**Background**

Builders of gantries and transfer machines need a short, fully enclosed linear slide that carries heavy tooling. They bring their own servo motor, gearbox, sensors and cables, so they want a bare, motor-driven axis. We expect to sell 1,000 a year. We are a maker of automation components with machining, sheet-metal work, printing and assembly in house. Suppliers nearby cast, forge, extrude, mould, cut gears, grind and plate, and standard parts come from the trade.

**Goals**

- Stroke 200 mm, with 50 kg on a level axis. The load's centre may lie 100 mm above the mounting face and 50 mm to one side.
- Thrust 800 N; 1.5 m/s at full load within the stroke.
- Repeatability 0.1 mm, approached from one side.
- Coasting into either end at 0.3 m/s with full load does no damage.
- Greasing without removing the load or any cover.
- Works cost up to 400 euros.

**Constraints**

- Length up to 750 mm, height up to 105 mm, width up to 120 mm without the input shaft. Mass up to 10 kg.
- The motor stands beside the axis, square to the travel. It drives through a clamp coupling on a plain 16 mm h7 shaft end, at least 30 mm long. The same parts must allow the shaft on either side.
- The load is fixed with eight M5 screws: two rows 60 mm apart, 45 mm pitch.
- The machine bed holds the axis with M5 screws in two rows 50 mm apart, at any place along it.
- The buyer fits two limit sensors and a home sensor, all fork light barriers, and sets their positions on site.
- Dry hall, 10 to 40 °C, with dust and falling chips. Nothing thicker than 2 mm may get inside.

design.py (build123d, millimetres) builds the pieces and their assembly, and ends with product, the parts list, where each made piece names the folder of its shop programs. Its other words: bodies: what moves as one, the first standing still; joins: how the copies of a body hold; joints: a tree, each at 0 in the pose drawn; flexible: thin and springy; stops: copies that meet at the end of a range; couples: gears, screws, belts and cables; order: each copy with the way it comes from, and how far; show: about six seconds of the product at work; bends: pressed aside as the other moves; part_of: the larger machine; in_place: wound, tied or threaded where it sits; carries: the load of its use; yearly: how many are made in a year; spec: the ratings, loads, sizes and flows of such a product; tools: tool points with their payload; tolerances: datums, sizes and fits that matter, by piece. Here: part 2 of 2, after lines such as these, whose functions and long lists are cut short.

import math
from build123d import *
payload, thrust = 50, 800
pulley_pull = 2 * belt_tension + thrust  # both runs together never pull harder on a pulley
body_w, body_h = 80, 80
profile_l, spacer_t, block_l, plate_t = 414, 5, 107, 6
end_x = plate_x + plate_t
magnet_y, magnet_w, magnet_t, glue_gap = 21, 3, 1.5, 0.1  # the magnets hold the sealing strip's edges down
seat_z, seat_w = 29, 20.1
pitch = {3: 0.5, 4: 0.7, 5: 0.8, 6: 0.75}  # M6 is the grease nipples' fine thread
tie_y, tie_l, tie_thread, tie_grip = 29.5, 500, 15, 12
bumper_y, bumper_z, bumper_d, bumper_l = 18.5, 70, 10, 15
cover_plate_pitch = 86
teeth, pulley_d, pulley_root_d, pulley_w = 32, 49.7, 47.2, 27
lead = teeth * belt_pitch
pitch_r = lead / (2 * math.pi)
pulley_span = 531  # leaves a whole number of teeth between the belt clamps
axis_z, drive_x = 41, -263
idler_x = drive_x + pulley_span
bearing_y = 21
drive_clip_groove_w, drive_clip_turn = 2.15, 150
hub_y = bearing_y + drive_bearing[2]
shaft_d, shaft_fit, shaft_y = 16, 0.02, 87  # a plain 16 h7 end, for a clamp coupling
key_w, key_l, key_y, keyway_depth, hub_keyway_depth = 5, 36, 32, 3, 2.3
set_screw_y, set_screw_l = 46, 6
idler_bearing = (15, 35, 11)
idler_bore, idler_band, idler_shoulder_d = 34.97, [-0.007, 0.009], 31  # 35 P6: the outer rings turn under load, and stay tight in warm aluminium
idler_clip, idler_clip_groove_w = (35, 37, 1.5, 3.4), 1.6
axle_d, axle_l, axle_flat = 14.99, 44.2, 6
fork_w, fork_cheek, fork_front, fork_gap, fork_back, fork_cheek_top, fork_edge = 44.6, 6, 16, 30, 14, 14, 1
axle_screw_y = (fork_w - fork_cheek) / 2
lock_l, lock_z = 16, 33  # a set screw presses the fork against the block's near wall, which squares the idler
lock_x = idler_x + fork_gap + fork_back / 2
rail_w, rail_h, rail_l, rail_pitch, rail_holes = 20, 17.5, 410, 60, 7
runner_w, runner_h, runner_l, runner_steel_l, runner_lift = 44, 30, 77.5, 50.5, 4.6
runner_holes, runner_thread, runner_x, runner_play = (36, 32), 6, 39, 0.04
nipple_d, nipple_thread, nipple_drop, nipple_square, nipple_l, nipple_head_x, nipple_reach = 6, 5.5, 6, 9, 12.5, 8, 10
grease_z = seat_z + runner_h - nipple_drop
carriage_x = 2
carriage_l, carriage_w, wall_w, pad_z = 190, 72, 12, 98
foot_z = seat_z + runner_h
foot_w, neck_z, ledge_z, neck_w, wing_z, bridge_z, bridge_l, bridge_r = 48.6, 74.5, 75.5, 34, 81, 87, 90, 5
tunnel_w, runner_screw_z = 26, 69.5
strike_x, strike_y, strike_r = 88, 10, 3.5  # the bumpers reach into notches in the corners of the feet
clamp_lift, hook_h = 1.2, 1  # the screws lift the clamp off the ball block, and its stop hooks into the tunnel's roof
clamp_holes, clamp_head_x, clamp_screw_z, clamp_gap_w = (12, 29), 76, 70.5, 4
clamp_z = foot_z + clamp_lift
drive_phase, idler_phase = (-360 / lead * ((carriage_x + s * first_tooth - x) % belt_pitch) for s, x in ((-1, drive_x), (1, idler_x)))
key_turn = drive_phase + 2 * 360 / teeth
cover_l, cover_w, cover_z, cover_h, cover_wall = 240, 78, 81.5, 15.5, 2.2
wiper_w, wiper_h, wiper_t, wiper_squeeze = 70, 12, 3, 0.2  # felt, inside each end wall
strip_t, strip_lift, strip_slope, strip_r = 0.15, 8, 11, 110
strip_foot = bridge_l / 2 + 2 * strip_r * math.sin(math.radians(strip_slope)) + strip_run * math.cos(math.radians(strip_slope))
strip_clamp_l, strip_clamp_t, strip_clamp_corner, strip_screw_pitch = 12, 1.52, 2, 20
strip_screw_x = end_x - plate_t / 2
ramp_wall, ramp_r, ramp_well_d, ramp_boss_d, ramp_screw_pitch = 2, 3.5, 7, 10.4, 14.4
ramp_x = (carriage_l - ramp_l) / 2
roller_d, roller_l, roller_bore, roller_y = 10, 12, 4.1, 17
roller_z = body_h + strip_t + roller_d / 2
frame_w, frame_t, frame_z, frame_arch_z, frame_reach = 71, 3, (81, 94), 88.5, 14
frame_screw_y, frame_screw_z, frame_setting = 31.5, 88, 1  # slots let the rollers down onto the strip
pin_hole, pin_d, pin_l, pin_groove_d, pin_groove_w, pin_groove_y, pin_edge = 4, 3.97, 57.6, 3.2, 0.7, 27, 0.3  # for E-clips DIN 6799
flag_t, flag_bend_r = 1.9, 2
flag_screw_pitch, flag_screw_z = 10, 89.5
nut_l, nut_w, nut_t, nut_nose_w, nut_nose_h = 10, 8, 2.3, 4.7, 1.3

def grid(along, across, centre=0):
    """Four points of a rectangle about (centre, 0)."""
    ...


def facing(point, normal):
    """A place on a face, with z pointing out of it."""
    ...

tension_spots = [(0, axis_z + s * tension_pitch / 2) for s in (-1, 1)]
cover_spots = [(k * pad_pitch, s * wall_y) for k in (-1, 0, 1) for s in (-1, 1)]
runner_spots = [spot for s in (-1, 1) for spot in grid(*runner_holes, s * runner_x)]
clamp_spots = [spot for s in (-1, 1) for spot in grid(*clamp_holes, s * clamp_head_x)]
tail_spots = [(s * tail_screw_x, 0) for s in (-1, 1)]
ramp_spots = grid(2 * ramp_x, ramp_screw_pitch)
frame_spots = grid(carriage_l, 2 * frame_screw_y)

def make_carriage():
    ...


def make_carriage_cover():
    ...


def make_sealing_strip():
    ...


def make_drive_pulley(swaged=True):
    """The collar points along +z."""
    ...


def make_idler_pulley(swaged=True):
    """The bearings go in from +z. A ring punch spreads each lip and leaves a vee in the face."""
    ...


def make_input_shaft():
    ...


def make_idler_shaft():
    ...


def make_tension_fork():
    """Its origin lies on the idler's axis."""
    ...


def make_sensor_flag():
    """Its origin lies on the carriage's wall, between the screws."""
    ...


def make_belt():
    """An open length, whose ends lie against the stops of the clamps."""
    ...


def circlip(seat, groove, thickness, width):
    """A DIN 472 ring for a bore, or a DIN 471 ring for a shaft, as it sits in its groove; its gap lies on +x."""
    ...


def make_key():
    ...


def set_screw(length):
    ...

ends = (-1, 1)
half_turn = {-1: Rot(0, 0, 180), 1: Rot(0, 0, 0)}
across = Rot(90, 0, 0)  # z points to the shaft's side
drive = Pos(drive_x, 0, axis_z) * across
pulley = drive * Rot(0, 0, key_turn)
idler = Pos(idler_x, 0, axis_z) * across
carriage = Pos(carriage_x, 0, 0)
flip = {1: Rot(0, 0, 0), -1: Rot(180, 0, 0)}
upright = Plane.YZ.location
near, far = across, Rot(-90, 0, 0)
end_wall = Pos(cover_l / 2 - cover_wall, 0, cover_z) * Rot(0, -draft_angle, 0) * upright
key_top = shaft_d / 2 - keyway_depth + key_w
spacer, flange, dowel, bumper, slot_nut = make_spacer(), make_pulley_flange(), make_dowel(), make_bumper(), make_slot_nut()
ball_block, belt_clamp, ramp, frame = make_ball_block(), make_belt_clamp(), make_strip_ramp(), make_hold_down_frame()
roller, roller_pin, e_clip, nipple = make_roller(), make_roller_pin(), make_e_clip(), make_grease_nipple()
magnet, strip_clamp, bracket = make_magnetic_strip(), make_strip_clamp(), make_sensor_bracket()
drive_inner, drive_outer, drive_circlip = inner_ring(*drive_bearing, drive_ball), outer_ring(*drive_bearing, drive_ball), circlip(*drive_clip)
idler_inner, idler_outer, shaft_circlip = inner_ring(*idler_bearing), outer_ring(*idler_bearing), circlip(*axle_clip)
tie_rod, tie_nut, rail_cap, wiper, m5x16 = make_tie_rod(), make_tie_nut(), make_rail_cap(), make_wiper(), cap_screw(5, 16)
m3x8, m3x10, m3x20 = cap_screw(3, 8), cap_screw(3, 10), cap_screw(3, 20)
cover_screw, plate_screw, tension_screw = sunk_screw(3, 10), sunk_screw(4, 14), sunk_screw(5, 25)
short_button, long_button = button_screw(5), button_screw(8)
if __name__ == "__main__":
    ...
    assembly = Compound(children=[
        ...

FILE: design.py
        *[Pos(0, s * magnet_y, body_h - magnet_t - glue_gap) * magnet for s in ends],  # Magnetic strip
        carriage * Pos(0, 0, body_h) * make_sealing_strip(),  # Sealing strip-1
        *[half_turn[s] * Pos(strip_screw_x, 0, body_h + strip_t) * strip_clamp for s in ends],  # Strip clamp
        *[Pos(x, y, body_h + strip_t + strip_clamp_t) * long_button for x, y in grid(2 * strip_screw_x, strip_screw_pitch)],  # Strip screw
        pulley * make_drive_pulley(),  # Drive pulley-1
        *[place * flip[s] * Pos(0, 0, pulley_w / 2) * flange for place in (drive, idler) for s in ends],  # Pulley flange
        pulley * make_input_shaft(),  # Input shaft-1
        pulley * Pos(shaft_d / 2 - keyway_depth, 0, key_y) * make_key(),  # Key-1
        pulley * facing((key_top + set_screw_l, 0, set_screw_y), (1, 0, 0)) * set_screw(set_screw_l),  # Set screw-1
        *[drive * flip[s] * Pos(0, 0, bearing_y) * drive_inner for s in ends],  # Drive bearing inner ring
        *[drive * flip[s] * Pos(0, 0, bearing_y) * drive_outer for s in ends],  # Drive bearing outer ring
        *[drive * Rot(0, 0, drive_clip_turn) * flip[s] * Pos(0, 0, hub_y) * drive_circlip for s in ends],  # Drive circlip
        idler * Rot(0, 0, idler_phase) * make_idler_pulley(),  # Idler pulley-1
        *[idler * flip[s] * idler_inner for s in ends],  # Idler bearing inner ring
        *[idler * flip[s] * idler_outer for s in ends],  # Idler bearing outer ring
        idler * Pos(0, 0, idler_bearing[2]) * circlip(*idler_clip),  # Idler circlip-1
        idler * Rot(0, 0, 90) * make_idler_shaft(),  # Idler shaft-1
        *[idler * flip[s] * Pos(0, 0, idler_bearing[2]) * shaft_circlip for s in ends],  # Shaft circlip
        Pos(idler_x, 0, axis_z) * make_tension_fork(),  # Tension fork-1
        *[facing((idler_x - axle_flat, s * axle_screw_y, axis_z), (-1, 0, 0)) * m3x20 for s in ends],  # Idler shaft screw
        *[facing((end_x, y, z), (1, 0, 0)) * tension_screw for y, z in tension_spots],  # Tension screw
        Pos(lock_x, fork_w / 2 + lock_l, lock_z) * far * set_screw(lock_l),  # Fork lock screw-1
        Pos(drive_x + pulley_span / 2, 0, axis_z) * across * make_belt(),  # Belt-1
        carriage * Pos(0, 0, foot_z) * make_carriage(),  # Carriage-1
        *[carriage * half_turn[s] * Pos(runner_x, 0, seat_z) * ball_block for s in ends],  # Ball block
        *[carriage * Pos(s * (runner_x + runner_l / 2), 0, grease_z) * Rot(0, s * 90, 0) * nipple for s in ends],  # Grease nipple
        *[carriage * Pos(x, y, runner_screw_z) * m5x16 for x, y in runner_spots],  # Ball block screw
        *[carriage * half_turn[s] * Pos(0, 0, clamp_z) * belt_clamp for s in ends],  # Belt clamp
        *[carriage * Pos(x, y, clamp_screw_z) * m3x10 for x, y in clamp_spots + tail_spots],  # Belt clamp screw
        *[carriage * half_turn[s] * Pos(ramp_x, 0, ledge_z) * ramp for s in ends],  # Strip ramp
        *[carriage * Pos(x, y, ledge_z + ramp_wall) * m3x8 for x, y in ramp_spots],  # Ramp screw
        *[carriage * half_turn[s] * Pos(carriage_l / 2, 0, roller_z) * upright * frame for s in ends],  # Hold-down frame
        *[carriage * facing((x, y, frame_screw_z), (x, 0, 0)) * Pos(0, 0, frame_t) * m3x8 for x, y in frame_spots],  # Frame screw
        *[carriage * Pos(s * strip_foot, 0, roller_z) * across * roller_pin for s in ends],  # Roller pin
        *[carriage * Pos(x, y, roller_z) * across * roller for x, y in grid(2 * strip_foot, 2 * roller_y)],  # Roller
        *[carriage * Pos(s * strip_foot, 0, roller_z) * across * Rot(0, 0, -90) * flip[t] * Pos(0, 0, pin_groove_y) * e_clip for s in ends for t in ends],  # E-clip
        carriage * Pos(0, 0, cover_z) * make_carriage_cover(),  # Carriage cover-1
        *[carriage * half_turn[s] * end_wall * Pos(0, body_h - wiper_squeeze - cover_z, -wiper_t) * wiper for s in ends],  # Wiper
        *[carriage * Pos(x, y, cover_z + cover_h) * cover_screw for x, y in cover_spots],  # Cover screw
        carriage * Pos(0, -carriage_w / 2, flag_screw_z) * make_sensor_flag(),  # Sensor flag-1
        *[carriage * Pos(s * flag_screw_pitch / 2, -carriage_w / 2 - flag_t, flag_screw_z) * near * long_button for s in ends],  # Flag screw
    ])


def copies(name, first, last=None):
    """Name-1 to Name-first, or Name-first to Name-last."""
    return [f"{name}-{k}" for k in (range(first, last + 1) if last else range(1, first + 1))]


def made(name, material, finish, **more):
    return {name: {"folder": name.lower().replace(" ", "_").replace("-", "_"), "material": material, "finish": finish, **more}}


def thread(size, start, end, male=False):
    return {"male": male, "d": size, "pitch": pitch[size], "from": start, "to": end}


def put(names, way, travel):
    return {"put": names, "from": way, "travel": travel}


UP, DOWN, LEFT, RIGHT, NEAR, FAR = [0, 0, 1], [0, 0, -1], [-1, 0, 0], [1, 0, 0], [0, -1, 0], [0, 1, 0]
free_run = profile_l / 2 - bumper_l - strike_x
stroke = [-free_run - carriage_x, free_run - carriage_x]
nut_run = (nut_l - profile_l - cover_plate_pitch) / 2 - drive_x  # from the side cover's inner screws to the profile's pockets
key_way = [math.cos(math.radians(key_turn)), 0, math.sin(math.radians(key_turn))]
anodised, blue_anodised = "#d3d6d9 anodised aluminium", "#2f7fb8 anodised aluminium"

product = {
    "name": "Enclosed belt-driven linear module, size 80",
    "yearly": 1000,
    "pieces": {
        **made("Main profile", "aluminium 6063-T6", anodised),
        **made("Drive block", "aluminium 6063-T6", anodised),
        **made("Idler block", "aluminium 6063-T6", anodised),
        **made("Spacer", "aluminium 6061-T6", blue_anodised),
        **made("Drive end plate", "aluminium 6061-T6", anodised),
        **made("Idler end plate", "aluminium 6061-T6", anodised),
        **made("Side cover", "aluminium 5052-H32", "#17407a anodised aluminium"),
        **made("Nut strip", "mild steel S235", "zinc steel"),
        **made("Carriage", "aluminium 6063-T6", anodised),
        **made("Belt clamp", "steel C45", "blackened steel"),
        **made("Carriage cover", "ABS", "#14a0e6 plastic"),
        **made("Wiper", "felt", "dark grey felt"),
        **made("Sealing strip", "stainless spring steel 301", "#98989b stainless steel", flexible=True),
        **made("Strip clamp", "steel DC01", "blackened steel"),
        **made("Strip ramp", "acetal (POM)", "white plastic"),
        **made("Hold-down frame", "PA6-GF30", "black plastic"),
        **made("Roller", "acetal (POM)", "white plastic"),
        **made("Roller pin", "stainless steel 303", "stainless steel"),
        **made("Drive pulley", "steel C45", "#7d766e steel", set=True),
        **made("Idler pulley", "aluminium 6061-T6", anodised, set=True),
        **made("Pulley flange", "stainless steel 304", "stainless steel"),
        **made("Input shaft", "steel C45", "nickel"),
        **made("Idler shaft", "steel C45", "blackened steel"),
        **made("Tension fork", "aluminium 6061-T6", anodised),
        **made("Sensor flag", "stainless steel 304", "#a8a6a2 stainless steel"),
        **made("Sensor bracket", "stainless steel 304", "#96948f stainless steel"),
        "Rail": {"bought": "linear guide rail HGR20 x 410", "material": "hardened steel", "finish": "steel", "grams": 900},
        "Rail cap": {"bought": "bolt cap C5 for rail HGR20", "material": "PA6", "finish": "green plastic", "grams": 0.2},
        "Ball block": {"bought": "linear guide ball block HGH20CA", "material": "hardened steel", "finish": "steel", "grams": 300,
                       "threads": [*(thread(5, [x, y, runner_h], [x, y, runner_h - runner_thread]) for x, y in grid(*runner_holes)),
                                   thread(6, *([runner_l / 2 - depth, 0, runner_h - nipple_drop] for depth in (0, runner_thread + 1)))]},
        "Grease nipple": {"bought": "funnel grease nipple DIN 3405, 90 degrees, M6 x 0.75", "material": "steel", "finish": "zinc steel", "grams": 7,
                          "threads": [thread(6, [0, 0, 0], [0, 0, -nipple_thread], male=True)]},
        "Grease plug": {"bought": "blanking grommet for an 8 mm hole in a 2.5 mm wall", "material": "rubber NBR", "finish": "grey rubber", "grams": 0.4},
        "Belt": {"bought": "toothed belt 25 AT5 x 1210, open-ended, polyurethane with steel cords", "material": "polyurethane rubber", "finish": "white rubber", "grams": 104},
        "Magnetic strip": {"bought": "flexible magnetic strip 3 x 1.5", "material": "rubber-bonded ferrite", "finish": "black rubber", "grams": 7},
        "Bumper": {"bought": "polyurethane bumper 10 x 15 with M4 stud", "material": "polyurethane rubber", "finish": "black rubber", "grams": 2.6,
                   "threads": [thread(4, [0, 0, 0], [0, 0, -spacer_t], male=True)]},
        "Drive bearing inner ring": {"bought": "ball bearing 6007-2RS, 35 x 62 x 14", "material": "bearing steel", "finish": "steel", "grams": 50},
        "Drive bearing outer ring": {"bought": "ball bearing 6007-2RS, 35 x 62 x 14", "material": "bearing steel", "finish": "black rubber", "grams": 105},
        "Idler bearing inner ring": {"bought": "BEARING 6202"},  # 2RS, with C3 play for the tight seat
        "Idler bearing outer ring": {"bought": "BEARING 6202"},
        "Drive circlip": {"bought": "circlip DIN 472 62 x 2", "material": "spring steel", "finish": "blackened steel", "grams": 11, "flexible": True},
        "Idler circlip": {"bought": "circlip DIN 472 35 x 1.5", "material": "spring steel", "finish": "blackened steel", "grams": 3, "flexible": True},
        "Shaft circlip": {"bought": "circlip DIN 471 15 x 1", "material": "spring steel", "finish": "blackened steel", "grams": 0.7, "flexible": True},
        "E-clip": {"bought": "DIN6799 3.2"},
        "Key": {"bought": "parallel key DIN 6885 A 5 x 5 x 36", "material": "steel C45", "finish": "steel", "grams": 7},
        "Dowel": {"bought": "ISO2338 4x20"},
        "Slot nut": {"bought": "T-slot nut M3 for a 5 mm slot", "material": "steel", "finish": "zinc steel", "grams": 1.6, "threads": [thread(3, [0, 0, nut_nose_h], [0, 0, -nut_t])]},
        "Tie rod": {"bought": "ROD M5x500"},  # class 8.8
        "Tie nut": {"bought": "sleeve nut M5 x 25, 8.5 across, with hexagon socket", "material": "steel", "finish": "zinc steel", "grams": 8, "threads": [thread(5, [0, 0, 0], [0, 0, tie_thread])]},
        "Rail screw": {"bought": "ISO4762 M5x16"},
        "Ball block screw": {"bought": "ISO4762 M5x16"},
        "Belt clamp screw": {"bought": "ISO4762 M3x10"},
        "Ramp screw": {"bought": "ISO4762 M3x8"},  # with a polyamide patch
        "Frame screw": {"bought": "ISO4762 M3x8"},  # with a polyamide patch
        "Idler shaft screw": {"bought": "ISO4762 M3x20"},  # class 12.9, with threadlocker; tightened to 1.6 N m
        "Set screw": {"bought": "ISO4026 M5x6", "finish": "blackened steel"},
        "Fork lock screw": {"bought": "ISO4026 M5x16", "finish": "blackened steel"},
        "End plate screw": {"bought": "ISO10642 M4x14", "finish": "stainless steel"},
        "Tension screw": {"bought": "ISO10642 M5x25", "finish": "stainless steel"},  # with a polyamide patch to DIN 267-28, which keeps the setting
        "Cover screw": {"bought": "ISO10642 M3x10", "finish": "stainless steel"},  # with a polyamide patch to DIN 267-28; seated with 0.2 N m
        "Side cover screw": {"bought": "ISO7380 M3x8", "finish": "stainless steel"},
        "Strip screw": {"bought": "ISO7380 M3x8", "finish": "stainless steel"},
        "Bracket screw": {"bought": "ISO7380 M3x5", "finish": "stainless steel"},
        "Flag screw": {"bought": "ISO7380 M3x8", "finish": "stainless steel"},  # with a polyamide patch
    },
    "bodies": {
        "base": ["Main profile-1"],
        "shaft": ["Drive pulley-1", "Input shaft-1", "Key-1", "Set screw-1", *copies("Pulley flange", 2), *copies("Drive bearing inner ring", 2)],
        "idler": ["Idler pulley-1", "Idler circlip-1", *copies("Pulley flange", 3, 4), *copies("Idler bearing outer ring", 2)],
        "carriage": ["Carriage-1", "Carriage cover-1", "Sensor flag-1", *copies("Ball block", 2), *copies("Grease nipple", 2), *copies("Ball block screw", 8),
                     *copies("Belt clamp", 2), *copies("Belt clamp screw", 10), *copies("Strip ramp", 2), *copies("Ramp screw", 4), *copies("Hold-down frame", 2), *copies("Frame screw", 4),
                     *copies("Roller pin", 2), *copies("E-clip", 4), *copies("Wiper", 2), *copies("Cover screw", 6), *copies("Flag screw", 2)],
        **{f"roller {k}": [f"Roller-{k}"] for k in range(1, 5)},
    },
    "joins": [
        *[[name, "Main profile-1", "glue"] for name in copies("Magnetic strip", 2)],
        *[[name, "Carriage cover-1", "glue"] for name in copies("Wiper", 2)],  # self-adhesive felt
        *[[name, "Main profile-1", "press"] for name in copies("Dowel", 4)],
        *[[name, "Rail-1", "press"] for name in copies("Rail cap", 7)],
        *[[name, "Drive pulley-1", "press"] for name in copies("Drive bearing inner ring", 2)],
        *[[name, "Idler pulley-1", "press"] for name in copies("Idler bearing outer ring", 2)],
        *[["Drive pulley-1", name, "stake"] for name in copies("Pulley flange", 2)],
        *[["Idler pulley-1", name, "stake"] for name in copies("Pulley flange", 3, 4)],
        *[[name, "Drive block-1", "snap"] for name in copies("Drive circlip", 2)],
        *[[name, "Idler shaft-1", "snap"] for name in copies("Shaft circlip", 2)],
        ["Idler circlip-1", "Idler pulley-1", "snap"],
        ["Grease plug-1", "Main profile-1", "snap"],
    ],
    "joints": [
        {"name": "input", "type": "hinge", "on": "base", "moves": "shaft", "at": [drive_x, 0, axis_z], "axis": FAR, "range": [x * 360 / lead for x in stroke]},
        {"name": "slide", "type": "slide", "on": "base", "moves": "carriage", "at": [carriage_x, 0, seat_z + rail_h / 2], "axis": RIGHT, "range": stroke},
        {"name": "idler", "type": "hinge", "on": "base", "moves": "idler", "at": [idler_x, 0, axis_z], "axis": FAR},
        *[{"name": f"roller {k}", "type": "hinge", "on": "carriage", "moves": f"roller {k}", "at": [x, y, roller_z], "axis": FAR}
          for k, (x, y) in enumerate(grid(2 * strip_foot, 2 * roller_y, carriage_x), 1)],
    ],
    "stops": [{"joint": "slide", "at": stroke[0], "between": ["Carriage-1", "Bumper-1"]}, {"joint": "slide", "at": stroke[1], "between": ["Carriage-1", "Bumper-3"]}],
    "couples": [
        {"follows": "idler", "drive": "input", "between": ["Idler pulley-1", "Drive pulley-1"], "belt": "Belt-1"},
        {"follows": "slide", "drive": "input", "ratio": lead / 360, "between": ["Belt clamp-1", "Drive pulley-1"], "belt": "Belt-1"},
    ],
    "bends": [["Sealing strip-1", name] for name in (*copies("Strip ramp", 2), *copies("Roller", 4))],
    # The axis is sold bare: motor, light barriers and their cables are the buyer's, so it has no drives and no cables.
    # Set screws, tie nuts, ball block screws and belt clamp screws go in with threadlocker. It cracks ABS, so the screws at the cover have a dry patch instead.
    "order": [
        {"put": ["Main profile-1"]},
        put(copies("Magnetic strip", 2), UP, 5),
        put(["Nut strip-1"], RIGHT, profile_l),
        put(copies("Slot nut", 6), LEFT, profile_l / 2 + nut_l),
        put(["Rail-1"], UP, 55),
        put(copies("Rail screw", 7), UP, 60),
        put(copies("Rail cap", 7), UP, 40),
        {"group": "slide", "steps": [
            {"put": ["Carriage-1"]},
            # Each nipple is screwed into its loose block, and set to face the greasing port
            *[step for k, way in ((1, LEFT), (2, RIGHT)) for step in (
                {"group": f"runner {k}", "steps": [{"put": [f"Ball block-{k}"]}, put([f"Grease nipple-{k}"], way, 10)]},
                put([f"@runner {k}"], DOWN, 10),
            )],
            put(copies("Ball block screw", 8), UP, 40),  # tightened with both blocks pressed against the datum shoulder
        ]},
        put(["@slide"], RIGHT, 310),
        put(copies("Dowel", 2), LEFT, 10),
        put(copies("Dowel", 3, 4), RIGHT, 10),
        {"group": "drive stop", "steps": [{"put": ["Spacer-1"]}, put(copies("Bumper", 2), RIGHT, 8)]},
        put(["@drive stop"], LEFT, 25),
        {"group": "idler stop", "steps": [{"put": ["Spacer-2"]}, put(copies("Bumper", 3, 4), LEFT, 8)]},
        put(["@idler stop"], RIGHT, 25),
        # The drive head is built and turned over on the bench
        {"group": "drive head", "steps": [
            {"put": ["Drive block-1"]},
            put(["Drive circlip-1"], FAR, 8),
            {"group": "drive", "steps": [
                {"put": ["Drive pulley-1"]},
                put(["Pulley flange-1"], FAR, 25),
                put(["Pulley flange-2"], NEAR, 45),
                put(["Drive bearing inner ring-1", "Drive bearing outer ring-1"], FAR, 20),  # each is pressed by its inner ring up to the shoulder
                put(["Drive bearing inner ring-2", "Drive bearing outer ring-2"], NEAR, 35),
                {"group": "keyed shaft", "steps": [{"put": ["Input shaft-1"]}, put(["Key-1"], key_way, 6)]},
                put(["@keyed shaft"], FAR, 125),
                put(["Set screw-1"], key_way, 10),
            ]},
            put(["@drive"], NEAR, 80),  # slides in up to the far circlip
            put(["Drive circlip-2"], NEAR, 55),
        ]},
        put(["@drive head"], LEFT, 10),
        put(["Idler block-1"], RIGHT, 10),
        # Each rod is locked in its nut, and driven by it like a long screw, to 4 N m
        *[step for k in range(1, 5) for step in (
            {"group": f"tie {k}", "steps": [{"put": [f"Tie rod-{k}"]}, put([f"Tie nut-{k}"], RIGHT, 15)]},
            put([f"@tie {k}"], RIGHT, tie_l + block_l),
        )],
        # The circlip bars the slots at the bore, so the inner nuts drop into the profile's pockets and pass the spacer
        put(copies("Slot nut", 7, 8), LEFT, 2 * nut_l),
        {"put": copies("Slot nut", 9, 10), "path": [[nut_run, 0, 0], [0, nut_l, 0]]},
        {"group": "tensioner", "steps": [
            {"put": ["Tension fork-1"]},
            {"group": "idler", "steps": [
                {"put": ["Idler pulley-1"]},
                put(["Pulley flange-3"], FAR, 5),
                put(["Pulley flange-4"], NEAR, 5),
                put(["Idler bearing inner ring-1", "Idler bearing outer ring-1"], NEAR, 30),
                put(["Idler bearing inner ring-2", "Idler bearing outer ring-2"], NEAR, 20),
                put(["Idler circlip-1"], NEAR, 8),
                put(["Idler shaft-1"], NEAR, 40),
                put(["Shaft circlip-1"], FAR, 12),
                put(["Shaft circlip-2"], NEAR, 12),
            ]},
            put(["@idler"], LEFT, 50),
            put(copies("Idler shaft screw", 2), LEFT, 35),
        ]},
        put(["@tensioner"], RIGHT, 85),
        {"put": ["Belt-1"], "in_place": "threaded"},
        # Each end of the belt is laid in its clamp in the open, against the stop. Both go into the tunnel together, whose roof keeps the teeth in mesh
        *[{"put": [f"Belt clamp-{k}"], "path": [[0, 0, -clamp_lift], [s * (carriage_l / 2 + 3), 0, 0], [0, 0, 25]]} for k, s in ((1, -1), (2, 1))],
        put(copies("Belt clamp screw", 10), UP, 40),
        put(["Drive end plate-1"], LEFT, 10),
        put(copies("End plate screw", 2), LEFT, 16),
        put(["Idler end plate-1"], RIGHT, 10),
        put(copies("End plate screw", 3, 4), RIGHT, 16),
        put(copies("Tension screw", 2), RIGHT, 28),
        put(["Fork lock screw-1"], FAR, 20),  # tightened once the belt has its tension
        put(copies("Strip ramp", 2), UP, 25),
        put(copies("Ramp screw", 4), UP, 30),
        put(["Sealing strip-1"], UP, 20),  # laid on loose; the rollers then form the hump
        *[step for k, way in ((1, LEFT), (2, RIGHT)) for step in (
            {"group": f"hold-down {k}", "steps": [
                {"put": [f"Hold-down frame-{k}"]},
                put(copies("Roller", 2 * k - 1, 2 * k), DOWN, 12),
                put([f"Roller pin-{k}"], NEAR, 65),
                put(copies("E-clip", 2 * k - 1, 2 * k), UP, 15),
            ]},
            put([f"@hold-down {k}"], UP, 20),
            put(copies("Frame screw", 2 * k - 1, 2 * k), way, 30),
        )],
        {"group": "cover", "steps": [{"put": ["Carriage cover-1"]}, put(["Wiper-1"], DOWN, 15), put(["Wiper-2"], DOWN, 15)]},
        put(["@cover"], UP, 20),
        put(copies("Cover screw", 6), UP, 12),
        # One run over the stroke lays the strip on the magnets; its ends are clamped where they then lie
        put(copies("Strip clamp", 2), UP, 5),
        put(copies("Strip screw", 4), UP, 10),
        put(copies("Sensor bracket", 3), NEAR, 10),
        put(copies("Bracket screw", 6), NEAR, 8),
        put(["Sensor flag-1"], NEAR, 25),
        put(copies("Flag screw", 2), NEAR, 20),
        put(["Side cover-1"], FAR, 10),
        put(copies("Side cover screw", 4), FAR, 10),
        put(["Grease plug-1"], FAR, 8),
    ],
    "show": [
        {"move": {"input": -230}, "seconds": 1.3},
        {"move": {"input": 220}, "seconds": 2},
        {"move": {"input": -230}, "seconds": 1.6},
        {"move": {"input": 0}, "seconds": 1.1},
    ],
    "tools": [{"on": "Carriage-1", "at": [carriage_x, 0, pad_z], "payload_kg": payload}],
    "carries": [{"on": ["Carriage-1"], "newtons": 10 * payload}],
    "tolerances": {"Idler pulley": {"features": [{"at": [idler_bore / 2, 0, 0], "size": idler_band, "ra": 0.8}]}},
    "part_of": "gantry or transfer machine",
    "spec": {
        "size": [2 * end_x, None, pad_z],
        "grams": 9400,
        "work": [{"drive": "input", "by": "motor", "out": "slide", "travel": 2 * free_run, "newtons": thrust}],
        "loads": [{"joint": "input", "newton_metres": thrust * pitch_r / 1000},
                  {"on": "Drive pulley-1", "newtons": pulley_pull, "way": RIGHT, "at": [drive_x, 0, axis_z]},
                  {"on": "Idler shaft-1", "newtons": pulley_pull, "way": LEFT, "at": [idler_x, 0, axis_z]}],
    },
}
